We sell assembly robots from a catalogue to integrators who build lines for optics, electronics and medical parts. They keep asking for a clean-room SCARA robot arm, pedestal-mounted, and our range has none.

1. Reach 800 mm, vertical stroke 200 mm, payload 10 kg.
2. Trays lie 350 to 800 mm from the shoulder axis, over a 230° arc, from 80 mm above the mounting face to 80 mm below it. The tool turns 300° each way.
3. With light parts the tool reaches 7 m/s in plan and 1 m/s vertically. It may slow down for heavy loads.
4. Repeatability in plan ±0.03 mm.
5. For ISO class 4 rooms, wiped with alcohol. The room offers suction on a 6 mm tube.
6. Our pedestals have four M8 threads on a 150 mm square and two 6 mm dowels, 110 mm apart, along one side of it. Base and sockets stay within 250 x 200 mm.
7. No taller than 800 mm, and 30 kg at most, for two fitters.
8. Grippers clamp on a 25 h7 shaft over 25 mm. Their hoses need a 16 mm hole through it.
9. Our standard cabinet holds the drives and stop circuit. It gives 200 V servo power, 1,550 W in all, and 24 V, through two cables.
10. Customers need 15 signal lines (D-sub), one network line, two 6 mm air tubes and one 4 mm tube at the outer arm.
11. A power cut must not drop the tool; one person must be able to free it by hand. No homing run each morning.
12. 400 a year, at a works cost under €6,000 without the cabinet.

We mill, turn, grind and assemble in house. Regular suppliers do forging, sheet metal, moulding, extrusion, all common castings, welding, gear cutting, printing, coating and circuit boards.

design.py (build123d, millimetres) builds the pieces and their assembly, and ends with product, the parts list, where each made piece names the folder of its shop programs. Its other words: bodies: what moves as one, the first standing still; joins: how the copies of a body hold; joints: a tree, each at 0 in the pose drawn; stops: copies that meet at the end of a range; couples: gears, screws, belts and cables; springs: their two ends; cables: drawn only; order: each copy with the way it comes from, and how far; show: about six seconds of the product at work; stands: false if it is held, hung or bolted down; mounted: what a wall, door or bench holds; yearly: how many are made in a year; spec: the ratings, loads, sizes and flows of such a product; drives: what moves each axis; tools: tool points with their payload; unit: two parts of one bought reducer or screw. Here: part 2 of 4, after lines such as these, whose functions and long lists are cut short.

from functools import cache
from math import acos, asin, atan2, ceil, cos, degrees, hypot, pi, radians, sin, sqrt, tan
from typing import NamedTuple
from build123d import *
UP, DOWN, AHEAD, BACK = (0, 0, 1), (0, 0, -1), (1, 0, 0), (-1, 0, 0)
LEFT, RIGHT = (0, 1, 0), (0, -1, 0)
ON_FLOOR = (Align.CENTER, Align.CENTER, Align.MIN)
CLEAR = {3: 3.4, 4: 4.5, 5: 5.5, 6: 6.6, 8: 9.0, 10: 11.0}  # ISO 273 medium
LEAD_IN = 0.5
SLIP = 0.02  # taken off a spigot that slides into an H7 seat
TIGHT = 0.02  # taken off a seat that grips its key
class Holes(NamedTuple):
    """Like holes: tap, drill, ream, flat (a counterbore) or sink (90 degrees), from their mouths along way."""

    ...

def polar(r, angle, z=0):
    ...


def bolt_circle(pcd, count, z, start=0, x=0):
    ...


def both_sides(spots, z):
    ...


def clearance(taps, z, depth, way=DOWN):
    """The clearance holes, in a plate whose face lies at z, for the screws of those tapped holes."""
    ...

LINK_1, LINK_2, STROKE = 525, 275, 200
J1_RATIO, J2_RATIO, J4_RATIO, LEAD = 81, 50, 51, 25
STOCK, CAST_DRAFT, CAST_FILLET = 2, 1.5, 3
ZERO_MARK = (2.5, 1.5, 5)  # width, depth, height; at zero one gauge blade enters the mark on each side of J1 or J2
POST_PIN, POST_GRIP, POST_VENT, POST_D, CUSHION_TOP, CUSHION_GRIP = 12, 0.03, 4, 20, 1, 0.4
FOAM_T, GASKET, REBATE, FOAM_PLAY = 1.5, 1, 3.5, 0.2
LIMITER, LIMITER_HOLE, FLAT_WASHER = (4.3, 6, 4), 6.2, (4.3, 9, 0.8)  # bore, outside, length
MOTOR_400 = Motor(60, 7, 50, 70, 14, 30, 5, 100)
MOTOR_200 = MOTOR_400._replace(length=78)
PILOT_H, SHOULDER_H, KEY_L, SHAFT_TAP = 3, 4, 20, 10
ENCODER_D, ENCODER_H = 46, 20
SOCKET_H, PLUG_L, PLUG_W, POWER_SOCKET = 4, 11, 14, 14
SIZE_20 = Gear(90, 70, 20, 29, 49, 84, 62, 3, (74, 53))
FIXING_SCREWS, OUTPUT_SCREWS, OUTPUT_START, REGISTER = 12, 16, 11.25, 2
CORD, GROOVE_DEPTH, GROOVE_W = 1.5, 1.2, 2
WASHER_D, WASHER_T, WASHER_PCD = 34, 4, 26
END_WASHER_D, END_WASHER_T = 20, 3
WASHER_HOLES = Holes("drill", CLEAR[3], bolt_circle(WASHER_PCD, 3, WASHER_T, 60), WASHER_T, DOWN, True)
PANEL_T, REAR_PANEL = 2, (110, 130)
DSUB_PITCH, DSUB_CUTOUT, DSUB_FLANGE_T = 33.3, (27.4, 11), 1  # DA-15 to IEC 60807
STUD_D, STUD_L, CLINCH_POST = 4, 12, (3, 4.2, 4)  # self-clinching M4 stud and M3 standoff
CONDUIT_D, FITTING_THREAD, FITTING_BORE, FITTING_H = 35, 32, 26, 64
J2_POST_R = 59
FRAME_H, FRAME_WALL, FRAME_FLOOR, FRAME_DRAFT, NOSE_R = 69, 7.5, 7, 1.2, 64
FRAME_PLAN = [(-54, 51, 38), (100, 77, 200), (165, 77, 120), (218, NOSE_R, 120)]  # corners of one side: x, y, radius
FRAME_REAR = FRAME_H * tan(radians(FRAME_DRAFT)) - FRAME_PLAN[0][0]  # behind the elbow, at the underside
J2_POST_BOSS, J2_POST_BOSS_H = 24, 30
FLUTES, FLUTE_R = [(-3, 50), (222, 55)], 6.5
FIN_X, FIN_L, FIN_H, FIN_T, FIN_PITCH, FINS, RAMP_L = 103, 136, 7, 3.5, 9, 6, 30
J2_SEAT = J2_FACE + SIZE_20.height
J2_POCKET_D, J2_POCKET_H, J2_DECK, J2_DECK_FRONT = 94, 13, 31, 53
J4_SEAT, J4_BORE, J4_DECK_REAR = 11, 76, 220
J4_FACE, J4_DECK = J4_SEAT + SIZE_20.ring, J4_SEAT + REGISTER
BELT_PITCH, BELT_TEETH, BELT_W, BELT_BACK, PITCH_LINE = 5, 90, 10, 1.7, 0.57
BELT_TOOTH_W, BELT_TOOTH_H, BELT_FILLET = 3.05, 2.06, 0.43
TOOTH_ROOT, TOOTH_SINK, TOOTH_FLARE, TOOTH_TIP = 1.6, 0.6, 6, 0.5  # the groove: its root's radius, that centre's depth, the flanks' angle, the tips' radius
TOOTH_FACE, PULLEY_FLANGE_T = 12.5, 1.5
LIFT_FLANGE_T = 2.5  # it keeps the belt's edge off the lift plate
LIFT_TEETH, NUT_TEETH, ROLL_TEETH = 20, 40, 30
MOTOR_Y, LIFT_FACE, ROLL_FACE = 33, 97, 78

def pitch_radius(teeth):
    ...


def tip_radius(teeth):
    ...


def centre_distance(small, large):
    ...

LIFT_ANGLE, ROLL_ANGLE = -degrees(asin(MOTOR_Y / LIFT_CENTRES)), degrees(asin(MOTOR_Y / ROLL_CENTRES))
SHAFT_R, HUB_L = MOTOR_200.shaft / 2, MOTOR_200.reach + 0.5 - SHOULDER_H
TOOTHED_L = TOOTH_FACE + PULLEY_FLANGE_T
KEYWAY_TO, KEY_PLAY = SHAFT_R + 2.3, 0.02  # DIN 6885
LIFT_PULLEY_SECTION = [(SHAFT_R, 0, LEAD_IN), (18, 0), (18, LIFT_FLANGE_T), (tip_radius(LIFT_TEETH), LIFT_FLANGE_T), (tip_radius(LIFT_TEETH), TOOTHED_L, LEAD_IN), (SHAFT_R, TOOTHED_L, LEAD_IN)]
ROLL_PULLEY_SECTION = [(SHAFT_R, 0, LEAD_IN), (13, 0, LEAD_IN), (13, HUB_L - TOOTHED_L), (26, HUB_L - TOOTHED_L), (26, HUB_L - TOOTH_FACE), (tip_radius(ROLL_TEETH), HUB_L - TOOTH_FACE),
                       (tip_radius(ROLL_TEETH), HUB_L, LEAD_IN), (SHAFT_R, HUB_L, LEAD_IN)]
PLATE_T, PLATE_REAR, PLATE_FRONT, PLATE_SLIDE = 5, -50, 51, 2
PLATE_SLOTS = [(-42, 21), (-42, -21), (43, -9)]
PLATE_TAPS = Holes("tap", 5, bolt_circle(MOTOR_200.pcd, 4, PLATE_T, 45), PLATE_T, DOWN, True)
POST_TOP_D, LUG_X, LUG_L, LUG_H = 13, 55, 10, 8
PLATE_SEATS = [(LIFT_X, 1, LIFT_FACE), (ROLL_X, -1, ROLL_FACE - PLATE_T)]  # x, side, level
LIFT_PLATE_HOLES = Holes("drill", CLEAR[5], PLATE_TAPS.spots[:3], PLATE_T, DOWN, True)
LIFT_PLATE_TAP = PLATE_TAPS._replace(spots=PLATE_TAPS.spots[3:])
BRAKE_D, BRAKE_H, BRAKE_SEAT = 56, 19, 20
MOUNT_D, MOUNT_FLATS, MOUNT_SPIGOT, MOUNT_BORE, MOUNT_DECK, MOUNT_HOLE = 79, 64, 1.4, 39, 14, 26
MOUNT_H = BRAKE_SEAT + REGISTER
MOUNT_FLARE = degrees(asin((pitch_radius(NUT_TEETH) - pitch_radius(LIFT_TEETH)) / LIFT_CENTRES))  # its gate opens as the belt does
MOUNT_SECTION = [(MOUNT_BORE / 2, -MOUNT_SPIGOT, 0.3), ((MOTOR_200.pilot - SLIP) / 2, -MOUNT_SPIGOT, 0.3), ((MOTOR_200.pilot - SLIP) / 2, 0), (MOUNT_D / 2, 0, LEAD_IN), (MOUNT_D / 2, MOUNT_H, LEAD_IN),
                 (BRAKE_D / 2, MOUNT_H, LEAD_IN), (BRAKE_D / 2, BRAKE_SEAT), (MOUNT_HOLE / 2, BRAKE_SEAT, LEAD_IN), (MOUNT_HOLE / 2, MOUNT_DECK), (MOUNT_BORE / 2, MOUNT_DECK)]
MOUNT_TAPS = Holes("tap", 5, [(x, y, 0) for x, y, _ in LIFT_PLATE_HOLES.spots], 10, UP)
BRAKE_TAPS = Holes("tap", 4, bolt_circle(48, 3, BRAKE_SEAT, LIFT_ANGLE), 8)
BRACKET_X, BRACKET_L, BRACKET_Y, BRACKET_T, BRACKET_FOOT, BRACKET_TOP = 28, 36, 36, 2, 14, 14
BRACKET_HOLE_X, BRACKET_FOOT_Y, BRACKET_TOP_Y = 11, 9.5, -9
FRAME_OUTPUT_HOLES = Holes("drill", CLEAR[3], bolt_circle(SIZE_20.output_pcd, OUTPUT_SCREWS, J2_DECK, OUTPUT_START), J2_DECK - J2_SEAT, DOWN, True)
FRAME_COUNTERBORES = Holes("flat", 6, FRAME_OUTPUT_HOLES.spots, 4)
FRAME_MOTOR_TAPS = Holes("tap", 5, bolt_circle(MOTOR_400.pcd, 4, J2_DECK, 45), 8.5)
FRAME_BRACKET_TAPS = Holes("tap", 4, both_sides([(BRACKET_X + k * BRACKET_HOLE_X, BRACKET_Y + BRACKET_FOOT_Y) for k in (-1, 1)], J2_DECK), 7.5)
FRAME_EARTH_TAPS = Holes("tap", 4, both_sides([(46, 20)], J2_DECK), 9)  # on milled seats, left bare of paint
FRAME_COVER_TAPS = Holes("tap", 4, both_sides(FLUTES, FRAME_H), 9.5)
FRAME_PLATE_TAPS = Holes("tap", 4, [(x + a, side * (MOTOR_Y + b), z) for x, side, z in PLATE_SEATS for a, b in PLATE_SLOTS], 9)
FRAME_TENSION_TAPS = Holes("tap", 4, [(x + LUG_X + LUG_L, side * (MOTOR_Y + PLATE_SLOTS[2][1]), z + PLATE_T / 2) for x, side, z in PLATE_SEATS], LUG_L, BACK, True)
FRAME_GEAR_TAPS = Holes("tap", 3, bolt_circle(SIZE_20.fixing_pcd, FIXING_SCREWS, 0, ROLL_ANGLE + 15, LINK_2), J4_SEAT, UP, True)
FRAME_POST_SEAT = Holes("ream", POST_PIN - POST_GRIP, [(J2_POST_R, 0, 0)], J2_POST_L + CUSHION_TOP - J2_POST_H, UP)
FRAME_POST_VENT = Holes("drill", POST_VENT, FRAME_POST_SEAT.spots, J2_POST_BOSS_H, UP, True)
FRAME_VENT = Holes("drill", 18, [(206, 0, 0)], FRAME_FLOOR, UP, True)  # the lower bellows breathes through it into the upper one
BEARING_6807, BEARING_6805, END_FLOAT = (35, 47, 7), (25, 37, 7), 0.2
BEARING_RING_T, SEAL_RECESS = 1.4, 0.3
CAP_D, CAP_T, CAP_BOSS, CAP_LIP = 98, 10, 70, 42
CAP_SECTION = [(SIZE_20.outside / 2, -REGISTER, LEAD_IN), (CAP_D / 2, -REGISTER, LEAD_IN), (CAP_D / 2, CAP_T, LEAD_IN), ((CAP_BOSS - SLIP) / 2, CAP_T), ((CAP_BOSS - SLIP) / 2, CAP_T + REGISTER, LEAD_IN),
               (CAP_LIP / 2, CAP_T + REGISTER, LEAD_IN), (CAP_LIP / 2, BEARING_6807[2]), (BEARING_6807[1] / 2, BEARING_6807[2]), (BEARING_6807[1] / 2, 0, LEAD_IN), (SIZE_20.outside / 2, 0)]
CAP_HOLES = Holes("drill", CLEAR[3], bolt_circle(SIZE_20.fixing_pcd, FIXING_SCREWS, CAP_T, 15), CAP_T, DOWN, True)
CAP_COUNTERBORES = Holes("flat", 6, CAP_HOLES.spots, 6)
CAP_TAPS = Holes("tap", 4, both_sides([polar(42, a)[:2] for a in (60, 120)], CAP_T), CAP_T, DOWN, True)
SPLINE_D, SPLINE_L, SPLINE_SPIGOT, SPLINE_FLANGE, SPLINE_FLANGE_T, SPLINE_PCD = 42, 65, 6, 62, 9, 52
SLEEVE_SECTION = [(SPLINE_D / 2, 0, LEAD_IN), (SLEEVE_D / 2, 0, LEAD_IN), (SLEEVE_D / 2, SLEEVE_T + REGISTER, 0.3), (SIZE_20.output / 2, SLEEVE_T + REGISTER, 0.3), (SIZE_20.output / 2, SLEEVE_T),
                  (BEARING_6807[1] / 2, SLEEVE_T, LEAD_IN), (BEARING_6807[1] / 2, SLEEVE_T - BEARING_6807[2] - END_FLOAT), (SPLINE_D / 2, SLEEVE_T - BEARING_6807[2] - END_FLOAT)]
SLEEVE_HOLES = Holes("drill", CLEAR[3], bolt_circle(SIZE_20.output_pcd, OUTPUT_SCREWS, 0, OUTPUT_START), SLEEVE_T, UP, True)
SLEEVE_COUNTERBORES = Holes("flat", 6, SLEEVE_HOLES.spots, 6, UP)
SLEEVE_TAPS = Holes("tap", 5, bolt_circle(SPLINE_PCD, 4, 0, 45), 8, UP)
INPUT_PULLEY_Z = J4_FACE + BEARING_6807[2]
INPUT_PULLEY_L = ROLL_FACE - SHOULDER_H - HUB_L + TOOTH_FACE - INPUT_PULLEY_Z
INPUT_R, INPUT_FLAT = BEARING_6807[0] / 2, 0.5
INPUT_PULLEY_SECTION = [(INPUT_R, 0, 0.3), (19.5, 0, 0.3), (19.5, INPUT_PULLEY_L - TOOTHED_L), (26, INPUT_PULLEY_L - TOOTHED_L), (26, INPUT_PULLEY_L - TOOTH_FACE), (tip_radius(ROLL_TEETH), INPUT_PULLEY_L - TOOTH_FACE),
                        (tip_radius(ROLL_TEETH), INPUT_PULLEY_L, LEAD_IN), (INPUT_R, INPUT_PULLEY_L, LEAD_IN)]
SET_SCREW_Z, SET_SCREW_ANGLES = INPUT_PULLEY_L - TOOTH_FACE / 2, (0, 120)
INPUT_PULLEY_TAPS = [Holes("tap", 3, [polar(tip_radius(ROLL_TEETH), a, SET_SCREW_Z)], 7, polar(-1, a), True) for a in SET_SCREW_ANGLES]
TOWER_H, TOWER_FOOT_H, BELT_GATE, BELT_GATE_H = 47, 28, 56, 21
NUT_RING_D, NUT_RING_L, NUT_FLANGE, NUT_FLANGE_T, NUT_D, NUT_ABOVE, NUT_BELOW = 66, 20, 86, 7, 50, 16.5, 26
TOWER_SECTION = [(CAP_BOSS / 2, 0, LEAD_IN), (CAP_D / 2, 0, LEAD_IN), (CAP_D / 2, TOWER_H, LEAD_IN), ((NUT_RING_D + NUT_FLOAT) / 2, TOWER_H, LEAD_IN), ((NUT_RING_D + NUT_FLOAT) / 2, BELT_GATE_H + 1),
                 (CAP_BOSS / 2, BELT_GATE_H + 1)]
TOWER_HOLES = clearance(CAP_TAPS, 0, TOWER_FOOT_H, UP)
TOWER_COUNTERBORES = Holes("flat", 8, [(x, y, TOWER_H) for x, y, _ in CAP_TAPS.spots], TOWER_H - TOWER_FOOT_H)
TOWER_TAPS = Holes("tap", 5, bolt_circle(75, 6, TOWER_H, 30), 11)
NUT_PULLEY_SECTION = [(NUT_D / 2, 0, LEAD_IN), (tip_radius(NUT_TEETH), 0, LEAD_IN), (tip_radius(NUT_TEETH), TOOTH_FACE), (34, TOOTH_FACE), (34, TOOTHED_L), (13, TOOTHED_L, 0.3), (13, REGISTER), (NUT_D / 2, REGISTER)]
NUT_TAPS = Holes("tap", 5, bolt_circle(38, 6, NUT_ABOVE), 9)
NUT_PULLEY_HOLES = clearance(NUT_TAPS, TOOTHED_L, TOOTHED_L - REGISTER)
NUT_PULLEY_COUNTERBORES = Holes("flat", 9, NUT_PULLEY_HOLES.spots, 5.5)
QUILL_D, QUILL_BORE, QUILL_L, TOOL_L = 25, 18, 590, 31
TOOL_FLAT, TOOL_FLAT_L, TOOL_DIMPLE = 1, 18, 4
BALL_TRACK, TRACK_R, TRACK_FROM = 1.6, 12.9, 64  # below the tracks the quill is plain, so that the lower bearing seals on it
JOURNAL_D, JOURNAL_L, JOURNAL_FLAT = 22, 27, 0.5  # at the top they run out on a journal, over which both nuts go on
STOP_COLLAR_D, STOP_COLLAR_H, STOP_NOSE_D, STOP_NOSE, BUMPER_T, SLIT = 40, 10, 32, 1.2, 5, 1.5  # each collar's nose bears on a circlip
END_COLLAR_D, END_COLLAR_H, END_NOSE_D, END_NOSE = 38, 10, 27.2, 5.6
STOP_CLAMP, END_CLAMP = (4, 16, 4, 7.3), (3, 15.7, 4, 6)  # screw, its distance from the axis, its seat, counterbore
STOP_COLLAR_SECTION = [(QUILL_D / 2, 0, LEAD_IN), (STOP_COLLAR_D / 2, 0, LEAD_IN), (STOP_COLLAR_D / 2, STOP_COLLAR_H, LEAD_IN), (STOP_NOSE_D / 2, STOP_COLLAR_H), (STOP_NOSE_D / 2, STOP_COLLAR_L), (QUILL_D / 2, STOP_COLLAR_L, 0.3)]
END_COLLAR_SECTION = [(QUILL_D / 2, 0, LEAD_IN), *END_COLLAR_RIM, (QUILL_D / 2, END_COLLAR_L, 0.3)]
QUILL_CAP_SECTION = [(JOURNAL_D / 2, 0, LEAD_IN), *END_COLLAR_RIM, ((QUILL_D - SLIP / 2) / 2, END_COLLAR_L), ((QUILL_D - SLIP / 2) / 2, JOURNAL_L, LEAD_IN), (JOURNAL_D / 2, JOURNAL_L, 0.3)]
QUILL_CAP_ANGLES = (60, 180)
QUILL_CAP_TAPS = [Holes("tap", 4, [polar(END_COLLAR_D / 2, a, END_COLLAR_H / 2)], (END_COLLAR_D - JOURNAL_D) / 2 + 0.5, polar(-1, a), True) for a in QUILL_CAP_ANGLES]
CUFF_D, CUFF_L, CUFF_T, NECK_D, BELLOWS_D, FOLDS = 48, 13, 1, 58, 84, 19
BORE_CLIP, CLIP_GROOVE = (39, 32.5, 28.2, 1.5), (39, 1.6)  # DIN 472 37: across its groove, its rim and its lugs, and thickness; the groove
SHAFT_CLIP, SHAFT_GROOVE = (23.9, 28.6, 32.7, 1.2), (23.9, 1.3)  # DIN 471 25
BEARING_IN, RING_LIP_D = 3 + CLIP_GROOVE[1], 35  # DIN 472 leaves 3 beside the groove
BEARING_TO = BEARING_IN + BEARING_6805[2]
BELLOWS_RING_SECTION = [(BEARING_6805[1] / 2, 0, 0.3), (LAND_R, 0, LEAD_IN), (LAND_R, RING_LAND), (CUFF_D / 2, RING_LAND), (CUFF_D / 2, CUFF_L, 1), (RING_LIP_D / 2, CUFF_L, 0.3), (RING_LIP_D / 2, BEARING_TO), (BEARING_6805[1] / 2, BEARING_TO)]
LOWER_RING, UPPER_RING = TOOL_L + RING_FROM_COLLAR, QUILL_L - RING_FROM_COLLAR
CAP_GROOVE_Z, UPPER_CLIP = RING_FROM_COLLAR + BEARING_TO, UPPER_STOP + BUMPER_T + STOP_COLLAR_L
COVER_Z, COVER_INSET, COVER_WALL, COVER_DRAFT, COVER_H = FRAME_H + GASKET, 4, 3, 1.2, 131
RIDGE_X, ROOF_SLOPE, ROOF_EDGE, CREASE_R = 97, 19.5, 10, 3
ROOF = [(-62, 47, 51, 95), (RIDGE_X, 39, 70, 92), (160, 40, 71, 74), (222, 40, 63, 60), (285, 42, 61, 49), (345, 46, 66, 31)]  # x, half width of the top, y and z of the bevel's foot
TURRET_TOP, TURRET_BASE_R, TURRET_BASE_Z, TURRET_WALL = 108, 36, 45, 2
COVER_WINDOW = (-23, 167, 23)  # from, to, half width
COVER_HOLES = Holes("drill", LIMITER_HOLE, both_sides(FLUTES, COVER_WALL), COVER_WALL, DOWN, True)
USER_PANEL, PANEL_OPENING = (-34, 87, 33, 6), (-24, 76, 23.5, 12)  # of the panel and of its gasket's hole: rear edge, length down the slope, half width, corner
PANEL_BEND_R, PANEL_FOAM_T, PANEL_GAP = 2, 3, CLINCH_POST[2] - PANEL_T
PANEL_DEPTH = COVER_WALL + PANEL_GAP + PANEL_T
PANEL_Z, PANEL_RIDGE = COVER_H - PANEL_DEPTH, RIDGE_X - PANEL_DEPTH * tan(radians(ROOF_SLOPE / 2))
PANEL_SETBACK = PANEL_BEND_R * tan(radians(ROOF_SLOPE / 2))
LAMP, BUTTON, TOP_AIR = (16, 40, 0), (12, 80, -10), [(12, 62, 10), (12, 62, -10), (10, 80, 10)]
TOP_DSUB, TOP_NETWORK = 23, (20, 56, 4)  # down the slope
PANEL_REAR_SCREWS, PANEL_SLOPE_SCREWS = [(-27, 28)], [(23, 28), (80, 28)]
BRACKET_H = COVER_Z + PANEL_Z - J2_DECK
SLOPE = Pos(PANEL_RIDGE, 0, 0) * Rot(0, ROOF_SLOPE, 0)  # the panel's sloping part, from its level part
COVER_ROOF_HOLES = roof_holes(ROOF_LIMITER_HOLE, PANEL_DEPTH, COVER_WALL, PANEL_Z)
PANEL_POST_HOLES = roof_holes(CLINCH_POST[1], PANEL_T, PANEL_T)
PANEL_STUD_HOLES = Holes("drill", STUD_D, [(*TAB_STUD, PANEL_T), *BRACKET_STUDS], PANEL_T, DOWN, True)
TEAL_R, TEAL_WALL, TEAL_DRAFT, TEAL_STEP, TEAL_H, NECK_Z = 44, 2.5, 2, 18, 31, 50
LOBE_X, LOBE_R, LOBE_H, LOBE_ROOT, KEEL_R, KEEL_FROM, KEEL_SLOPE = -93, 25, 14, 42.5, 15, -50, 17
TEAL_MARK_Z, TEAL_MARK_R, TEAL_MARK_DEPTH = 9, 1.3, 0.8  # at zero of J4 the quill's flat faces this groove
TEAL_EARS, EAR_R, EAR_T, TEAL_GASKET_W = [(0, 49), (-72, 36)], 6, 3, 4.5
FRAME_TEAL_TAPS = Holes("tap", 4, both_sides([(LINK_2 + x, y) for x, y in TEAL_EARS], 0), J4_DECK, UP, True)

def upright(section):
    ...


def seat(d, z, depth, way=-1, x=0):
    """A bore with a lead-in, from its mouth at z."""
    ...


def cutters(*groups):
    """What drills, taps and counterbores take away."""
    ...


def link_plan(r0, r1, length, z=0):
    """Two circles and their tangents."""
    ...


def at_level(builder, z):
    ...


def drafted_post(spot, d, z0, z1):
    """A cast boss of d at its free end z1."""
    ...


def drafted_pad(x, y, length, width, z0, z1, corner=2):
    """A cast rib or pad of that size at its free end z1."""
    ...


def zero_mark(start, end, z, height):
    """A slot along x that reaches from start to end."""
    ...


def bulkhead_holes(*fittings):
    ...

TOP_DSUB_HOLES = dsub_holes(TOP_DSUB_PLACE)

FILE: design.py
# ---- Forearm


def forearm_plan(inset=0, z=0):
    """The frame's outline at its rim, set in."""
    side = [*FRAME_PLAN, (LINK_2, NOSE_R, 0)]
    corners = [(x, -y, r) for x, y, r in side] + side[::-1]
    with BuildSketch(Plane.XY.offset(z)) as plan:
        Polygon(*[c[:2] for c in corners], align=None)
        for x, y, r in corners:
            if r:
                fillet(plan.vertices().sort_by_distance((x, y, 0))[0], r)
        with Locations((LINK_2, 0)):
            Circle(NOSE_R)
        if inset:
            offset(amount=-inset)
    return plan.sketch


def frame_casting(stock=0):
    """A tub with decks for both reducers and posts for the belt motors; stock lies on the rim and the posts."""
    lean, top, rim_web = tan(radians(FRAME_DRAFT)), FRAME_H + stock, FRAME_H - 4
    with BuildPart() as tub:
        extrude(forearm_plan(FRAME_WALL - stock * lean, top), amount=FRAME_FLOOR - top, taper=FRAME_DRAFT)
        add([drafted_pad(J2_DECK_FRONT - 75, 0, 150, 200, 0, J2_DECK), drafted_pad(J4_DECK_REAR + 80, 0, 160, 200, 0, J4_DECK)], mode=Mode.SUBTRACT)
        for level, start, end in ((J2_DECK, -LINK_2, J2_DECK_FRONT - 1), (FRAME_FLOOR, 0, LINK_2), (J4_DECK, J4_DECK_REAR + 5, 2 * LINK_2)):
            fillet(at_level(tub, level).filter_by_position(Axis.X, start, end), CAST_FILLET)
        add([drafted_pad(x, side * (y + 6), 12, 24, 0, top, 5.9) for x, y in FLUTES for side in (1, -1)], mode=Mode.SUBTRACT)
    with BuildPart() as frame:
        extrude(forearm_plan(-FRAME_H * lean), amount=top, taper=FRAME_DRAFT)
        add(tub.part, mode=Mode.SUBTRACT)
        posts = []
        for x, side, z in PLATE_SEATS:
            outer, inner, front = [(x + a, side * (MOTOR_Y + b)) for a, b in PLATE_SLOTS]
            posts += [drafted_post(spot, POST_TOP_D, 1, z + stock) for spot in (outer, inner)]
            posts += [drafted_pad(outer[0], outer[1] + side * 8, 5, 16, 1, rim_web)] + [drafted_pad(inner[0], 0, 5, 22, 1, rim_web)] * (side > 0)
            length = LUG_X + LUG_L - PLATE_SLOTS[2][0] + POST_TOP_D / 2
            posts.append(drafted_pad(x + LUG_X + LUG_L - length / 2, front[1], length, POST_TOP_D, 1, z + LUG_H, 3))
        add([*posts, drafted_pad(J2_POST_R - 2, 0, J2_POST_BOSS + 4, J2_POST_BOSS, 1, J2_POST_BOSS_H, 11)])
        fillet(at_level(frame, FRAME_FLOOR).filter_by_position(Axis.X, 75, 205).filter_by_position(Axis.Y, -35, 35), CAST_FILLET)
        add([drafted_pad(FIN_X + k * FIN_PITCH, 0, FIN_T, FIN_L, 1, -FIN_H, 1.5) for k in range(FINS)])
        last, rib = FIN_X + (FINS - 1) * FIN_PITCH, FIN_L / 2 - 6
        with BuildSketch(Plane.YZ.offset(last)):
            with Locations((rib, 1), (-rib, 1)):
                Trapezoid(FIN_T + 1.5, FIN_H + 0.5, 87, rotation=180, align=(Align.CENTER, Align.MIN))
        extrude(amount=RAMP_L + 4, dir=(RAMP_L, 0, FIN_H - 0.5))
    return frame.part


def make_forearm_frame():
    with BuildPart() as frame:
        add(frame_casting())
        with Locations(*[(x + LUG_X, side * (MOTOR_Y + PLATE_SLOTS[2][1]), z) for x, side, z in PLATE_SEATS]):
            Box(25, 2 * POST_TOP_D, LUG_H, align=(Align.MAX, Align.CENTER, Align.MIN), mode=Mode.SUBTRACT)
        add([seat(J2_POCKET_D, 0, J2_POCKET_H, 1), seat(MOTOR_400.pilot, J2_DECK - GROOVE_DEPTH, J2_DECK - J2_SEAT), seat(SIZE_20.outside, J4_DECK, REGISTER, x=LINK_2)], mode=Mode.SUBTRACT)
        with Locations((0, 0, J2_DECK - GROOVE_DEPTH)):
            Cylinder(MOTOR_400.pilot / 2 + GROOVE_W, GROOVE_DEPTH, align=ON_FLOOR, mode=Mode.SUBTRACT)
        add([seat(SIZE_20.output, J2_POCKET_H, J2_SEAT - J2_POCKET_H, 1), seat(J4_BORE, 0, J4_SEAT, 1, LINK_2), *cutters(FRAME_COUNTERBORES, FRAME_POST_SEAT)], mode=Mode.SUBTRACT)
        add([seat(FRAME_POST_SEAT.d, 0, 2 * LEAD_IN, 1, J2_POST_R), zero_mark(-FRAME_REAR - 3, ZERO_MARK[1] - FRAME_REAR, 0, ZERO_MARK[2])], mode=Mode.SUBTRACT)
        tension = FRAME_TENSION_TAPS._replace(spots=[(x + 1, y, z) for x, y, z in FRAME_TENSION_TAPS.spots], depth=LUG_L + 1)
        add(cutters(FRAME_OUTPUT_HOLES, FRAME_MOTOR_TAPS, FRAME_BRACKET_TAPS, FRAME_EARTH_TAPS, FRAME_COVER_TAPS, FRAME_PLATE_TAPS, tension, FRAME_GEAR_TAPS, FRAME_POST_VENT, FRAME_TEAL_TAPS, FRAME_VENT), mode=Mode.SUBTRACT)
    return frame.part


def roof_section(x, top, y, z, wall):
    """Across the cover: the flat top and a bevel to each side."""
    height = COVER_H - max(x - RIDGE_X, 0) * tan(radians(ROOF_SLOPE))
    steep = atan2(height - z, y - top)
    drop = wall / cos(radians(ROOF_SLOPE)) if x > RIDGE_X else wall
    edge = top - (wall - drop * cos(steep)) / sin(steep)
    side = [(edge, height - drop), (edge + 1.6 * (y - top), height - drop - 1.6 * (height - z)), (100, height - drop - 1.6 * (height - z)), (100, -5)]
    with BuildSketch(Plane.YZ.offset(x - wall * tan(radians(ROOF_SLOPE / 2)) * (x == RIDGE_X))) as section:
        Polygon(*[(-a, b) for a, b in side], *side[::-1], align=None)
        fillet(section.vertices().group_by(Axis.Y)[-1], ROOF_EDGE - wall)
    return section.sketch


def cover_body(wall=0):
    """The cover as a solid, or the room in it."""
    thin = TURRET_WALL * bool(wall)
    neck, foot = TURRET_TOP - CUFF_L - 1, COVER_WALL * (not wall)
    with BuildPart() as roof:
        loft([roof_section(*row, wall) for row in ROOF[:2]])
        loft([roof_section(*row, wall) for row in ROOF[1:]])
    with BuildPart() as body:
        extrude(forearm_plan(COVER_INSET + wall), amount=COVER_H + 5, taper=COVER_DRAFT)
        add(roof.part, mode=Mode.INTERSECT)
        if not wall:
            sides = [f for f in body.faces() if f.bounding_box().min.Z < 1 < f.bounding_box().max.Z]
            fillet([e for f in sides for e in f.edges() if e.bounding_box().min.Z > 1], CREASE_R)
        turret = [(0, TURRET_BASE_Z - 5), (TURRET_BASE_R - thin, TURRET_BASE_Z - 5), (TURRET_BASE_R - thin - 0.2, TURRET_BASE_Z), (CUFF_D / 2 + 0.2 - thin, neck), (CUFF_D / 2 - thin, TURRET_TOP), (0, TURRET_TOP)]
        add(Pos(LINK_2, 0, 0) * Solid.revolve(upright(turret).face(), 360, Axis.Z))
        for x, y, _ in both_sides(FLUTES, 0):
            with BuildSketch(Plane((x, y + (10 if y > 0 else -10), foot))):
                SlotCenterToCenter(20, 2 * (FLUTE_R + wall - 0.7), rotation=90)
            extrude(amount=COVER_H, taper=-1, mode=Mode.SUBTRACT)
    return body.part


def cover_window():
    start, end, half = COVER_WINDOW
    with BuildPart() as window:
        with BuildSketch(Plane(((start + end) / 2, 0, COVER_H - 35))):
            RectangleRounded(end - start + 1.2, 2 * half + 1.2, 12)
        extrude(amount=40, taper=1)
    return window.part


def cover_pins():
    """The screw holes in the flutes."""
    return [Solid.make_cone(COVER_HOLES.d / 2 + 0.1, COVER_HOLES.d / 2, COVER_WALL, Plane((x, y, 0))) for x, y, _ in COVER_HOLES.spots]


def make_forearm_cover():
    with BuildPart() as cover:
        add(cover_body())
        add(cover_body(COVER_WALL), mode=Mode.SUBTRACT)
        add([cover_window(), *cover_pins()], mode=Mode.SUBTRACT)
        add(cutters(*[holes._replace(depth=PANEL_DEPTH) for holes in COVER_ROOF_HOLES]), mode=Mode.SUBTRACT)
    return cover.part


def make_cover_gasket():
    with BuildPart() as gasket:
        with BuildSketch():
            add(forearm_plan(COVER_INSET - 0.5))
            add(forearm_plan(COVER_INSET + 4), mode=Mode.SUBTRACT)
            with Locations(*both_sides(FLUTES, 0)):
                Circle(5.6)
                Circle(LIMITER_HOLE / 2, mode=Mode.SUBTRACT)
        extrude(amount=FOAM_T)
    return gasket.part


def roof_strip(rear, length, half, corner):
    """A rounded strip over the ridge: its level part and its sloping part, each in its own plane and up to the bend."""
    with BuildSketch() as level:
        with Locations((rear, 0)):
            Rectangle(PANEL_RIDGE - PANEL_SETBACK - rear, 2 * half, align=(Align.MIN, Align.CENTER))
        fillet(level.vertices().group_by(Axis.X)[0], corner)
    with BuildSketch() as sloping:
        with Locations((PANEL_SETBACK, 0)):
            Rectangle(length - PANEL_SETBACK, 2 * half, align=(Align.MIN, Align.CENTER))
        fillet(sloping.vertices().group_by(Axis.X)[-1], corner)
    return level.sketch, sloping.sketch


def over_ridge(level, sloping, z, thickness):
    with BuildPart() as strip:
        extrude(Pos(0, 0, z) * level, amount=thickness)
        revolve(strip.faces().group_by(Axis.X)[-1], Axis((PANEL_RIDGE - PANEL_SETBACK, 0, -PANEL_BEND_R), LEFT), ROOF_SLOPE)
        extrude(SLOPE * Pos(0, 0, z) * sloping, amount=thickness)
    return strip.part


def user_panel_faces():
    outlines = roof_strip(*USER_PANEL)
    with BuildSketch() as level:
        add(outlines[0])
        add(bulkhead_holes((FITTING_THREAD, 0, 0), LAMP, BUTTON, *TOP_AIR), mode=Mode.SUBTRACT)
    with BuildSketch() as sloping:
        add(outlines[1])
        add(bulkhead_holes(TOP_NETWORK), mode=Mode.SUBTRACT)
        with Locations((TOP_DSUB, 0)):
            RectangleRounded(*DSUB_CUTOUT, 2, rotation=90, mode=Mode.SUBTRACT)
    return level.sketch, sloping.sketch


def make_user_panel():
    with BuildPart() as panel:
        add(over_ridge(*user_panel_faces(), 0, PANEL_T))
        add(cutters(TOP_DSUB_HOLES, PANEL_STUD_HOLES, *PANEL_POST_HOLES), mode=Mode.SUBTRACT)
    return panel.part


def panel_gasket_faces():
    faces = []
    for outline, opening, spots in zip(roof_strip(*USER_PANEL), roof_strip(*PANEL_OPENING), (PANEL_REAR_SCREWS, PANEL_SLOPE_SCREWS)):
        with BuildSketch() as face:
            add(outline)
            add(opening, mode=Mode.SUBTRACT)
            with Locations(*both_sides(spots, 0)):
                Circle((CLINCH_POST[1] + FOAM_PLAY) / 2, mode=Mode.SUBTRACT)
        faces.append(face.sketch)
    return faces


def make_panel_gasket():
    return over_ridge(*panel_gasket_faces(), PANEL_T, PANEL_FOAM_T)


BRACKET_FOOT_HOLES = Holes("drill", CLEAR[4], [(k * BRACKET_HOLE_X, BRACKET_FOOT_Y, BRACKET_T) for k in (-1, 1)], BRACKET_T, DOWN, True)
BRACKET_TOP_HOLES = Holes("drill", CLEAR[4], [(k * BRACKET_HOLE_X, BRACKET_TOP_Y, BRACKET_H) for k in (-1, 1)], BRACKET_T, DOWN, True)
TIE_SLOT, TIE_SPOTS = (6, 3), [(x, z) for x in (-6, 6) for z in (70, 130)]  # for cable ties


def make_harness_bracket():
    t = BRACKET_T
    with BuildPart() as bracket:
        with BuildSketch(Plane.YZ) as side:
            Polygon((0, 0), (BRACKET_FOOT, 0), (BRACKET_FOOT, t), (t, t), (t, BRACKET_H), (-BRACKET_TOP, BRACKET_H), (-BRACKET_TOP, BRACKET_H - t), (0, BRACKET_H - t), align=None)
            for corner, r in (((0, 0), 2 * t), ((t, t), t), ((t, BRACKET_H), 2 * t), ((0, BRACKET_H - t), t)):
                fillet(side.vertices().sort_by_distance(corner)[0], r)
        extrude(amount=BRACKET_L / 2, both=True)
        with BuildSketch(Plane.XZ):
            with Locations(*TIE_SPOTS):
                SlotOverall(*TIE_SLOT, rotation=90)
        extrude(amount=-t, mode=Mode.SUBTRACT)
        add(cutters(BRACKET_FOOT_HOLES, BRACKET_TOP_HOLES), mode=Mode.SUBTRACT)
    return bracket.part


def teal_body(wall=0):
    """The teal housing as a solid, or the room in it."""
    lean = tan(radians(TEAL_DRAFT))
    waist, floor = TEAL_R - 2.2 - wall, wall - TEAL_H
    drum = [(0, 0), (TEAL_R - wall, 0), (TEAL_R - wall - (TEAL_STEP - wall) * lean, wall - TEAL_STEP, 0.6), (waist - 0.3, wall - TEAL_STEP), (waist - 1, floor, 1.5 - wall / 3),
            (NECK_D / 2 + 0.3 - wall, floor), (NECK_D / 2 - wall, -NECK_Z), (0, -NECK_Z)]
    with BuildPart() as keel:
        extrude(link_plan(TEAL_R - 5 - wall, KEEL_R - wall, LOBE_X), amount=TEAL_H - 1 - wall, dir=DOWN, taper=TEAL_DRAFT)
        rise = wall / cos(radians(KEEL_SLOPE)) - TEAL_H + 1
        extrude(upright([(KEEL_FROM + 20, rise - 20 * tan(radians(KEEL_SLOPE))), (KEEL_FROM - 80, rise + 80 * tan(radians(KEEL_SLOPE))), (KEEL_FROM - 80, -NECK_Z), (KEEL_FROM + 20, -NECK_Z)]), amount=TEAL_R, both=True, mode=Mode.SUBTRACT)
    with BuildPart() as body:
        extrude(link_plan(LOBE_ROOT - wall, LOBE_R - wall, LOBE_X), amount=LOBE_H - wall, dir=DOWN, taper=TEAL_DRAFT)
        fillet(body.edges().group_by(Axis.Z)[0], 3.5 - wall)
        revolve(upright(drum), Axis.Z)
        add(keel.part)
        for top, foot in () if wall else (((TEAL_R - TEAL_MARK_Z * lean, -TEAL_MARK_Z), drum[2]), drum[3:5]):
            start, way = Vector(top[0] + TEAL_MARK_R - TEAL_MARK_DEPTH, 0, top[1]), Vector(foot[0] - top[0], 0, foot[1] - top[1])
            add(Solid.make_cylinder(TEAL_MARK_R, way.length + 1, Plane(start, z_dir=way)), mode=Mode.SUBTRACT)
    return body.part


def teal_ears():
    with BuildSketch() as ears:
        for x, y in TEAL_EARS:
            with Locations((x, 0)):
                SlotCenterToCenter(2 * y, 2 * EAR_R, rotation=90)
    return ears.sketch


def teal_outside():
    with BuildPart() as outside:
        add(teal_body())
        extrude(teal_ears(), amount=EAR_T, dir=DOWN, taper=TEAL_DRAFT)
    return outside.part


def teal_pins():
    return [Solid.make_cone(LIMITER_HOLE / 2 + 0.1, LIMITER_HOLE / 2, EAR_T, Plane(spot, z_dir=DOWN)) for spot in both_sides(TEAL_EARS, 0)]


def make_teal_gasket():
    with BuildPart() as gasket:
        with BuildSketch():
            add(teal_ears())
            for inset, mode in ((0, Mode.ADD), (TEAL_GASKET_W, Mode.SUBTRACT)):
                Circle(TEAL_R - inset, mode=mode)
                add(link_plan(LOBE_ROOT - inset, LOBE_R - inset, LOBE_X), mode=mode)
            with Locations(*both_sides(TEAL_EARS, 0)):
                Circle(LIMITER_HOLE / 2, mode=Mode.SUBTRACT)
        extrude(amount=FOAM_T)
    return gasket.part


def make_teal_housing():
    with BuildPart() as housing:
        add(teal_outside())
        add([teal_body(TEAL_WALL), *teal_pins()], mode=Mode.SUBTRACT)
    return housing.part


# ---- Belt drives, nut tower and what the quill carries


def tooth_grooves(teeth):
    """What is cut from the rim of an HTD 5M pulley."""
    tip, (x, y, _) = tip_radius(teeth), polar(TOOTH_ROOT, 90 + TOOTH_FLARE)
    with BuildSketch() as groove:
        Polygon((x, -y), (x + 2, -y - 2 * tan(radians(TOOTH_FLARE))), (x + 2, y + 2 * tan(radians(TOOTH_FLARE))), (x, y), align=None)
        Circle(TOOTH_ROOT)
    with BuildSketch() as wheel:
        Circle(tip)
        with PolarLocations(tip - TOOTH_SINK, teeth):
            add(groove.sketch, mode=Mode.SUBTRACT)
        fillet([v for v in wheel.vertices() if hypot(v.X, v.Y) > tip - 0.01], TOOTH_TIP)
    with BuildPart() as grooves:
        with BuildSketch():
            Circle(tip + 1)
            add(wheel.sketch, mode=Mode.SUBTRACT)
        extrude(amount=TOOTH_FACE)
    return grooves.part


def keyway(m, z, length):
    with BuildPart() as way:
        with Locations((0, 0, z)):
            Box(m.shaft / 2 + m.key / 2 - 0.2, m.key + KEY_PLAY, length, align=(Align.MIN, Align.CENTER, Align.MIN))
    return way.part


def make_pulley(section, teeth, teeth_z, keyed=False, holes=()):
    with BuildPart() as pulley:
        revolve(upright(section), Axis.Z)
        with Locations((0, 0, teeth_z)):
            add(tooth_grooves(teeth), mode=Mode.SUBTRACT)
        if keyed:
            add(keyway(MOTOR_200, 0, HUB_L), mode=Mode.SUBTRACT)
        for group in holes:
            add(cutters(group), mode=Mode.SUBTRACT)
    return pulley.part


def make_lift_pulley():
    return make_pulley(LIFT_PULLEY_SECTION, LIFT_TEETH, LIFT_FLANGE_T, keyed=True)


def make_roll_pulley():
    return make_pulley(ROLL_PULLEY_SECTION, ROLL_TEETH, HUB_L - TOOTH_FACE, keyed=True)


def make_nut_pulley():
    return make_pulley(NUT_PULLEY_SECTION, NUT_TEETH, 0, holes=(NUT_PULLEY_COUNTERBORES, NUT_PULLEY_HOLES))


def make_input_pulley():
    return make_pulley(INPUT_PULLEY_SECTION, ROLL_TEETH, INPUT_PULLEY_L - TOOTH_FACE, holes=INPUT_PULLEY_TAPS)


def belt_tooth():
    """An HTD 5M tooth that points to -x from the belt's land, with its root in the belt's back."""
    with BuildSketch() as tooth:
        with Locations((-BELT_TOOTH_H, 0)):
            SlotOverall(BELT_TOOTH_H + BELT_BACK - 0.1, BELT_TOOTH_W, align=(Align.MIN, Align.CENTER))
        with Locations((0.03, 0)):
            Rectangle(BELT_BACK / 2, BELT_TOOTH_W + 3 * BELT_FILLET, align=(Align.MIN, Align.CENTER))
        fillet(tooth.vertices().filter_by_position(Axis.X, 0, 0.05).sort_by(Axis.Y)[1:3], BELT_FILLET)
    return tooth.sketch

def make_belt(small, large):
    """An endless 450-5M belt, from the small pulley at the origin along x."""
    centres, r0, r1 = centre_distance(small, large), pitch_radius(small), pitch_radius(large)
    wrap = acos((r1 - r0) / centres)
    span = centres * sin(wrap)
    teeth = []
    for k in range(BELT_TEETH // 2 + 1):
        run = k * BELT_PITCH - r0 * wrap
        along, further = min(max(run, 0), span), run - span
        turn = pi - wrap - (min(run, 0) / r0 + max(further, 0) / r1)
        x, r = (centres, r1) if further > 0 else (0, r0)
        along *= further <= 0
        teeth += [Pos(x, 0) * Rot(0, 0, side * degrees(turn)) * Pos(r - PITCH_LINE, -side * along) for side in (1, -1)][: 1 + (0 < k < BELT_TEETH // 2)]
    tooth = belt_tooth()
    with BuildPart() as belt:
        with BuildSketch():
            add(link_plan(tip_radius(small) + BELT_BACK, tip_radius(large) + BELT_BACK, centres))
            add(link_plan(tip_radius(small) + 0.01, tip_radius(large) + 0.01, centres), mode=Mode.SUBTRACT)
            with Locations(*teeth):
                add(tooth)
        extrude(amount=BELT_W)
    return belt.part


def sliding_plate(bore):
    with BuildSketch() as plate:
        with Locations(((PLATE_REAR + PLATE_FRONT) / 2, 0)):
            RectangleRounded(PLATE_FRONT - PLATE_REAR, MOTOR_200.flange, 4)
        Circle(bore / 2, mode=Mode.SUBTRACT)
        with Locations(*PLATE_SLOTS):
            SlotCenterToCenter(2 * PLATE_SLIDE, CLEAR[4], mode=Mode.SUBTRACT)
    return plate.sketch


def make_motor_plate():
    with BuildPart() as plate:
        extrude(sliding_plate(MOTOR_200.pilot + 0.2), amount=PLATE_T)
        add(cutters(PLATE_TAPS), mode=Mode.SUBTRACT)
    return plate.part


def make_lift_plate():
    with BuildPart() as plate:
        extrude(sliding_plate(MOTOR_200.pilot), amount=PLATE_T)
        add([seat(MOTOR_200.pilot, PLATE_T, PLATE_T), *cutters(LIFT_PLATE_HOLES, LIFT_PLATE_TAP)], mode=Mode.SUBTRACT)
    return plate.part


def make_brake_mount():
    with BuildPart() as mount:
        revolve(upright(MOUNT_SECTION), Axis.Z)
        Box(MOUNT_FLATS, MOUNT_FLATS, 3 * MOUNT_H, mode=Mode.INTERSECT)
        with BuildSketch(Plane.XY.offset(MOUNT_DECK)):
            near = Vector(polar(MOUNT_BORE / 2, 90 + MOUNT_FLARE))
            far = near + Vector(polar(MOUNT_D, MOUNT_FLARE))
            Polygon((near.X, -near.Y), (far.X, -far.Y), (far.X, far.Y), (near.X, near.Y), align=None, rotation=LIFT_ANGLE)
        extrude(amount=-MOUNT_DECK - MOUNT_SPIGOT, mode=Mode.SUBTRACT)
        add(cutters(MOUNT_TAPS, BRAKE_TAPS), mode=Mode.SUBTRACT)
    return mount.part


def make_cam_washer():
    with BuildPart() as washer:
        Cylinder(WASHER_D / 2, WASHER_T, align=ON_FLOOR)
        Hole(CLEAR[4] / 2)
        add(cutters(WASHER_HOLES), mode=Mode.SUBTRACT)
    return washer.part


def make_end_washer():
    with BuildPart() as washer:
        Cylinder(END_WASHER_D / 2, END_WASHER_T, align=ON_FLOOR)
        Hole(CLEAR[4] / 2)
    return washer.part


def make_input_cap():
    with BuildPart() as cap:
        revolve(upright(CAP_SECTION), Axis.Z)
        add(cutters(CAP_COUNTERBORES), mode=Mode.SUBTRACT)
        add(cutters(CAP_HOLES, CAP_TAPS), mode=Mode.SUBTRACT)
    return cap.part


def make_spline_sleeve():
    with BuildPart() as sleeve:
        revolve(upright(SLEEVE_SECTION), Axis.Z)
        add(cutters(SLEEVE_COUNTERBORES), mode=Mode.SUBTRACT)
        add(cutters(SLEEVE_HOLES, SLEEVE_TAPS), mode=Mode.SUBTRACT)
    return sleeve.part


def make_nut_tower():
    with BuildPart() as tower:
        revolve(upright(TOWER_SECTION), Axis.Z)
        Box(CAP_D, BELT_GATE, BELT_GATE_H, align=(Align.MAX, Align.CENTER, Align.MIN), mode=Mode.SUBTRACT)
        add(cutters(TOWER_COUNTERBORES), mode=Mode.SUBTRACT)
        add(cutters(TOWER_HOLES, TOWER_TAPS), mode=Mode.SUBTRACT)
    return tower.part


def clamp_holes(clamp, d, height):
    """Counterbore, clearance hole and thread of a collar's screw, across its slit."""
    screw, x, seat_y, counterbore = clamp
    return (Holes("flat", counterbore, [(x, d / 2, height / 2)], d / 2 - seat_y, RIGHT), Holes("flat", CLEAR[screw], [(x, seat_y, height / 2)], seat_y, RIGHT),
            Holes("tap", screw, [(x, 0, height / 2)], sqrt(d * d / 4 - (x - screw / 2) ** 2), RIGHT, True))


def make_collar(section, clamp, d, height):
    with BuildPart() as collar:
        revolve(upright(section), Axis.Z)
        Box(d, SLIT, 2 * height, align=(Align.MIN, Align.CENTER, Align.MIN), mode=Mode.SUBTRACT)
        for holes in clamp_holes(clamp, d, height):
            add(cutters(holes), mode=Mode.SUBTRACT)
    return collar.part


def make_stop_collar():
    return make_collar(STOP_COLLAR_SECTION, STOP_CLAMP, STOP_COLLAR_D, STOP_COLLAR_H)


def make_end_collar():
    return make_collar(END_COLLAR_SECTION, END_CLAMP, END_COLLAR_D, END_COLLAR_H)


def make_tube(bore, outside, length):
    with BuildPart() as tube:
        Cylinder(outside / 2, length, align=ON_FLOOR)
        Hole(bore / 2)
    return tube.part


def shaft_groove(z):
    return Pos(0, 0, z) * make_tube(SHAFT_GROOVE[0], CUFF_D, SHAFT_GROOVE[1])


def make_quill_cap():
    """It closes the ends of the ball tracks, and carries the upper bellows' bearing."""
    with BuildPart() as cap:
        revolve(upright(QUILL_CAP_SECTION), Axis.Z)
        add([shaft_groove(CAP_GROOVE_Z), *cutters(*QUILL_CAP_TAPS)], mode=Mode.SUBTRACT)
    return cap.part


def make_bumper():
    return make_tube(QUILL_D + 0.6, STOP_COLLAR_D - 1, BUMPER_T)


def make_bellows_ring():
    with BuildPart() as ring:
        revolve(upright(BELLOWS_RING_SECTION), Axis.Z)
        with Locations((0, 0, BEARING_IN)):
            Cylinder(CLIP_GROOVE[0] / 2, CLIP_GROOVE[1], align=(Align.CENTER, Align.CENTER, Align.MAX), mode=Mode.SUBTRACT)
    return ring.part


# ---- Bought units


def make_dowel(length):
    with BuildPart() as pin:
        revolve(upright([(0, 0), (POST_PIN / 2, 0, LEAD_IN), (POST_PIN / 2, -length, LEAD_IN), (0, -length)]), Axis.Z)
    return pin.part


def make_cushion(height):
    bore = (POST_PIN - CUSHION_GRIP) / 2
    with BuildPart() as cushion:
        revolve(upright([(bore, 0, LEAD_IN), (POST_D / 2, 0), (POST_D / 2, height), (0, height), (0, height - CUSHION_TOP), (bore, height - CUSHION_TOP)]), Axis.Z)
        fillet(cushion.edges().group_by(Axis.Z)[-1], 1)
    return cushion.part


def make_key(m, tight=0):
    with BuildPart() as key:
        with BuildSketch(Plane.YZ.offset(m.shaft / 2 - m.key / 2 - 0.5)):
            with Locations((0, m.reach - 2 - KEY_L / 2)):
                SlotOverall(KEY_L, m.key - tight, rotation=90)
        extrude(amount=m.key)
    return key.part


def plug_nose(tight=0):
    with BuildPart() as nose:
        with BuildSketch(Plane.YZ) as keyed:
            Rectangle(10 - tight, 10 - tight)
            chamfer(keyed.vertices().group_by(Axis.Y)[-1], 2.5)
        extrude(amount=-SOCKET_H)
    return nose.part


def power_socket(m):
    return Pos(m.flange / 2 + SOCKET_H, 0, ENCODER_H + POWER_SOCKET - m.length)


def encoder_place(m):
    return Pos(0, 0, ENCODER_H - m.length)


ENCODER_SOCKET = Pos(ENCODER_D / 2 + SOCKET_H, 0, -ENCODER_H / 2)


def make_motor_case(m):
    """Flange, stator and end shields; the shaft points along z from the mounting face."""
    rear = ENCODER_H - m.length
    corners = [spot[:2] for spot in bolt_circle(m.pcd, 4, 0, 45)]
    with BuildPart() as case:
        with BuildSketch():
            Rectangle(m.flange, m.flange)
            Circle(m.pcd / 2 + 6.5, mode=Mode.INTERSECT)
            with Locations(*corners):
                Circle(CLEAR[5] / 2, mode=Mode.SUBTRACT)
        extrude(amount=-m.plate)
        with BuildSketch(Plane.XY.offset(-m.plate)):
            Rectangle(m.flange, m.flange)
            with PolarLocations(m.pcd / 2 + 6, 4, 45):
                SlotCenterToCenter(12, 12, mode=Mode.SUBTRACT)
        extrude(amount=rear + m.plate)
        revolve(upright([(0, 0), ((m.pilot - SLIP) / 2, 0), ((m.pilot - SLIP) / 2, PILOT_H, LEAD_IN), (0, PILOT_H)]), Axis.Z)
        revolve(upright(rotor_section(m, 0.03, 0.4)), Axis.Z, mode=Mode.SUBTRACT)
        with Locations(power_socket(m)):
            Box(SOCKET_H, 16, 16, align=(Align.MAX, Align.CENTER, Align.CENTER))
            add(plug_nose(2 * TIGHT), mode=Mode.SUBTRACT)
    return case.part


def rotor_section(m, play=0, air=0):
    rear, shaft, drum = ENCODER_H - m.length, (m.shaft - SLIP) / 2, m.flange / 4 + air
    return [(0, rear - 10), (5 + play, rear - 10), (5 + play, rear + 10 - play), (drum, rear + 10 - play), (drum, -12 + play), (m.shaft / 2 + 1.5 + play, -12 + play), (m.shaft / 2 + 1.5 + play, SHOULDER_H),
            (shaft, SHOULDER_H), (shaft, m.reach, LEAD_IN), (0, m.reach)]


def shaft_tap(m):
    return Holes("tap", 4, [(0, 0, m.reach)], SHAFT_TAP)


def make_motor_rotor(m):
    with BuildPart() as rotor:
        revolve(upright(rotor_section(m)), Axis.Z)
        add([make_key(m, TIGHT), *cutters(shaft_tap(m))], mode=Mode.SUBTRACT)
    return rotor.part


def make_encoder():
    with BuildPart() as encoder:
        revolve(upright([(6, 0), (ENCODER_D / 2, 0), (ENCODER_D / 2, -ENCODER_H, 2), (0, -ENCODER_H), (0, -11), (6, -11)]), Axis.Z)
        with Locations(ENCODER_SOCKET):
            Box(2 * SOCKET_H, 16, 15, align=(Align.MAX, Align.CENTER, Align.CENTER))
            add(plug_nose(2 * TIGHT), mode=Mode.SUBTRACT)
    return encoder.part


def make_plug():
    with BuildPart() as plug:
        Box(PLUG_L, PLUG_W, PLUG_W, align=(Align.MIN, Align.CENTER, Align.CENTER))
        fillet(plug.edges().filter_by(Axis.X), 2)
        add(plug_nose())
    return plug.part


def seal_groove(bore, z, way):
    inner, outer = (bore + CORD - GROOVE_W) / 2, (bore + CORD + GROOVE_W) / 2
    return upright([(inner, z), (outer, z), (outer, z + way * GROOVE_DEPTH), (inner, z + way * GROOVE_DEPTH)])


def race(g, r):
    """The vee in which the crossed rollers run."""
    return [(r, g.ring / 2 - 1.5), (r + 3, g.ring / 2 + 1.5), (r, g.ring / 2 + 4.5)]


def make_flexspline(g):
    """The hat-shaped flexspline on the bearing's outer ring."""
    outside, inner, cup = (g.outside - SLIP) / 2, g.output / 2 + 0.04, g.bore / 2
    with BuildPart() as hat:
        revolve(upright([(cup, 0), (outside, 0, LEAD_IN), (outside, g.ring, LEAD_IN), (inner, g.ring), *race(g, inner)[::-1], (inner, 3), (cup + 0.8, 3), (cup + 0.8, g.height - 1), (cup, g.height - 1)]), Axis.Z)
        revolve(seal_groove(g.seals[0], 0, 1), Axis.Z, mode=Mode.SUBTRACT)
        add(cutters(fixing_holes(g)), mode=Mode.SUBTRACT)
    return hat.part


def fixing_holes(g):
    return Holes("drill", CLEAR[g.screw], bolt_circle(g.fixing_pcd, FIXING_SCREWS, g.ring), g.ring, DOWN, True)


def output_taps(g):
    return Holes("tap", g.screw, bolt_circle(g.output_pcd, OUTPUT_SCREWS, g.height, OUTPUT_START), 8)


def make_circular_spline(g):
    """The circular spline on the bearing's inner ring."""
    outside, teeth = (g.output - SLIP) / 2, g.bore / 2 + 0.83
    with BuildPart() as ring:
        revolve(upright([(teeth + 2, 3.5), (outside, 3.5), *race(g, outside), (outside, g.height, LEAD_IN), (teeth, g.height), (teeth, g.height - 12), (teeth + 2, g.height - 12)]), Axis.Z)
        revolve(seal_groove(g.seals[1], g.height, -1), Axis.Z, mode=Mode.SUBTRACT)
        add(cutters(output_taps(g)), mode=Mode.SUBTRACT)
    return ring.part


def wave_taps(m):
    return Holes("tap", 3, bolt_circle(WASHER_PCD, 3, m.reach, 60), 7.5)


def make_wave_generator(g, m, rim_from, hub_from):
    """The cam and its thin bearing on a keyed hub, measured from the motor's face."""
    rim, hub, rim_to = g.bore / 2 - 0.03, WASHER_D / 2, rim_from + 11
    if rim_to > m.reach:
        top = [(rim, rim_from, LEAD_IN), (rim, rim_to, LEAD_IN), (hub + 1, rim_to), (hub + 1, m.reach)]
        section = [(m.shaft / 2, hub_from, LEAD_IN), (hub, hub_from), (hub, rim_from - 4), (rim - 6, rim_from - 4), (rim - 6, rim_from), *top, (m.shaft / 2, m.reach)]
    else:
        section = [(m.shaft / 2, rim_from, LEAD_IN), (rim, rim_from, LEAD_IN), (rim, rim_to, LEAD_IN), (hub, rim_to), (hub, m.reach), (m.shaft / 2, m.reach)]
    with BuildPart() as cam:
        revolve(upright(section), Axis.Z)
        add([keyway(m, 0, m.reach), *cutters(wave_taps(m))], mode=Mode.SUBTRACT)
    return cam.part


def make_hollow_wave_generator():
    """J4's cam on its hollow shaft, at the levels of the forearm."""
    low, rim, bore, shaft = J4_FACE - SIZE_20.height, SIZE_20.bore / 2 - 0.03, QUILL_D / 2 + 1, INPUT_R - SLIP / 4
    end, journal = INPUT_PULLEY_Z + INPUT_PULLEY_L, INPUT_R + TIGHT / 4  # k5
    with BuildPart() as cam:
        revolve(upright([(bore, low - BEARING_6807[2]), (journal, low - BEARING_6807[2], LEAD_IN), (journal, low), (19.3, low), (19.3, low + 1), (rim, low + 1, LEAD_IN), (rim, low + 12, LEAD_IN), (19.3, low + 12),
                         (19.3, J4_FACE), (journal, J4_FACE), (journal, INPUT_PULLEY_Z), (shaft, INPUT_PULLEY_Z), (shaft, end, LEAD_IN), (bore, end)]), Axis.Z)
        with Locations(*[Rot(0, 0, a) * Pos(INPUT_R - INPUT_FLAT + 1, 0, INPUT_PULLEY_Z + SET_SCREW_Z) for a in SET_SCREW_ANGLES]):
            Box(2, 12, 6, mode=Mode.SUBTRACT)
    return cam.part


def make_brake():
    """Coil, springs and armature, with a gap for the disc."""
    with BuildPart() as brake:
        revolve(upright([(13, 0), ((BRAKE_D - SLIP) / 2, 0, 0.3), ((BRAKE_D - SLIP) / 2, BRAKE_H, 0.3), (11.5, BRAKE_H), (11.5, 5.05), (20, 5.05), (20, 1.95), (13, 1.95)]), Axis.Z)
        add(cutters(clearance(BRAKE_TAPS, BRAKE_H, BRAKE_H)), mode=Mode.SUBTRACT)
    return brake.part


def make_brake_disc():
    """The lined disc on its keyed hub, measured from the motor's face."""
    low, high, disc = SHOULDER_H + TOOTHED_L, SHOULDER_H + HUB_L, PLATE_T + BRAKE_SEAT + 2
    with BuildPart() as hub:
        revolve(upright([(SHAFT_R, low, LEAD_IN), (11, low), (11, disc), (19.5, disc), (19.5, disc + 3), (11, disc + 3), (11, high), (SHAFT_R, high)]), Axis.Z)
        add(keyway(MOTOR_200, 0, high), mode=Mode.SUBTRACT)
    return hub.part


def make_quill():
    """The hollow ball screw spline: one right-hand track and three straight ones."""
    shaft, journal, shoulder = (QUILL_D - SLIP / 2) / 2, (JOURNAL_D - SLIP) / 2, QUILL_L - JOURNAL_L
    with BuildPart() as turn:
        with BuildLine():
            Helix(LEAD, LEAD, TRACK_R)
        with BuildSketch(Plane.XZ):
            with Locations((TRACK_R, 0)):
                Circle(BALL_TRACK - 0.1)
        sweep(is_frenet=True)
    with BuildPart() as quill:
        revolve(upright([(QUILL_BORE / 2, 0, LEAD_IN), (shaft, 0, 1), (shaft, shoulder, LEAD_IN), (journal, shoulder), (journal, QUILL_L, LEAD_IN), (QUILL_BORE / 2, QUILL_L, LEAD_IN)]), Axis.Z)
        for odd in (0, 1):
            add([Pos(0, 0, TRACK_FROM + k * LEAD) * Rot(0, 0, 30) * turn.part for k in range(odd, ceil((shoulder + BALL_TRACK - TRACK_FROM) / LEAD), 2)], mode=Mode.SUBTRACT)
        with Locations((0, 0, TRACK_FROM)), PolarLocations(TRACK_R, 3, 60):
            Cylinder(BALL_TRACK, QUILL_L, align=ON_FLOOR, mode=Mode.SUBTRACT)
        with Locations((QUILL_D / 2, 0, TOOL_L / 2)):
            Box(2 * TOOL_FLAT, QUILL_D, TOOL_FLAT_L, mode=Mode.SUBTRACT)
        add(cutters(Holes("sink", TOOL_DIMPLE, [(QUILL_D / 2 - TOOL_FLAT, 0, TOOL_L / 2)], TOOL_DIMPLE / 2, BACK)), mode=Mode.SUBTRACT)
        with Locations(*[Rot(0, 0, -a) * Pos(JOURNAL_D / 2, 0, QUILL_L - END_COLLAR_H / 2) for a in QUILL_CAP_ANGLES]):
            Box(2 * JOURNAL_FLAT, 12, 6, mode=Mode.SUBTRACT)
        add([shaft_groove(LOWER_RING + BEARING_TO), shaft_groove(UPPER_CLIP + SHAFT_CLIP[3] - SHAFT_GROOVE[1])], mode=Mode.SUBTRACT)
    return quill.part


SPLINE_HOLES = clearance(SLEEVE_TAPS, -SPLINE_FLANGE_T, SPLINE_FLANGE_T, UP)
SPLINE_COUNTERBORES = Holes("flat", 9.5, SPLINE_HOLES.spots, 5.4, UP)


def make_spline_nut():
    bore, body, flange = QUILL_D / 2 + 0.03, (SPLINE_D - SLIP) / 2, SPLINE_FLANGE / 2
    with BuildPart() as nut:
        revolve(upright([(bore, -SPLINE_L, LEAD_IN), (body, -SPLINE_L, LEAD_IN), (body, -SPLINE_FLANGE_T), (flange, -SPLINE_FLANGE_T), (flange, 0), (body, 0), (body, SPLINE_SPIGOT, LEAD_IN), (bore, SPLINE_SPIGOT, LEAD_IN)]), Axis.Z)
        with Locations((0, 0, -SPLINE_L + 8)), PolarLocations(TRACK_R, 3, 60):
            Cylinder(BALL_TRACK - 0.03, SPLINE_L - 11, align=ON_FLOOR)
        add(cutters(SPLINE_COUNTERBORES), mode=Mode.SUBTRACT)
        add(cutters(SPLINE_HOLES), mode=Mode.SUBTRACT)
    return nut.part


def nut_races(r):
    """The two rows of the nut's angular contact bearing."""
    return [p for z in (-15, -2) for p in ((r, z - 2.5), (r + 2.5, z), (r, z + 2.5))]


def make_screw_nut():
    bore, outside = QUILL_D / 2 + 0.05, (NUT_D - SLIP) / 2
    with BuildPart() as nut:
        revolve(upright([(bore, -NUT_BELOW, LEAD_IN), (outside, -NUT_BELOW, LEAD_IN), *nut_races(outside), (outside, NUT_ABOVE, LEAD_IN), (bore, NUT_ABOVE, LEAD_IN)]), Axis.Z)
        add(cutters(NUT_TAPS), mode=Mode.SUBTRACT)
    return nut.part


NUT_RING_HOLES = clearance(TOWER_TAPS, NUT_FLANGE_T, NUT_FLANGE_T)


def make_screw_nut_ring():
    bore, outside = NUT_D / 2 + 0.04, (NUT_RING_D - SLIP) / 2
    with BuildPart() as ring:
        revolve(upright([(bore, -NUT_RING_L), (outside, -NUT_RING_L, LEAD_IN), (outside, 0), (NUT_FLANGE / 2, 0), (NUT_FLANGE / 2, NUT_FLANGE_T), (bore, NUT_FLANGE_T), *nut_races(bore)[::-1]]), Axis.Z)
        add(cutters(NUT_RING_HOLES), mode=Mode.SUBTRACT)
    return ring.part


def make_bearing_ring(size, outer):
    """The inner ring, or the outer one with its balls and both rubber seals."""
    bore, outside, width = size
    split, rim = bore / 2 + BEARING_RING_T + 0.04 * outer, outside / 2 - BEARING_RING_T
    track = [(split, width / 2 - 1.5), (split + 1.5, width / 2), (split, width / 2 + 1.5)]
    face = [(outside / 2, 0, 0.3), (rim, 0), (rim, SEAL_RECESS), (split, SEAL_RECESS)] if outer else [(bore / 2, 0, 0.3), (split, 0)]
    with BuildPart() as ring:
        revolve(upright([*face, *track, *[(r, width - z, *edge) for r, z, *edge in face[::-1]]]), Axis.Z)
    return ring.part


def make_circlip(groove, rim, lugs, thickness):
    with BuildPart() as clip:
        add(make_tube(*sorted((groove, lugs)), thickness))
        Box(lugs + groove, 14, thickness, align=(Align.MIN, Align.CENTER, Align.MIN), mode=Mode.INTERSECT)
        add(make_tube(*sorted((groove, rim)), thickness))
        Box(lugs + groove, 5, thickness, align=(Align.MIN, Align.CENTER, Align.MIN), mode=Mode.SUBTRACT)
        with PolarLocations((groove + lugs) / 4, 2, -17, 34, endpoint=True):
            Hole(1)
    return clip.part
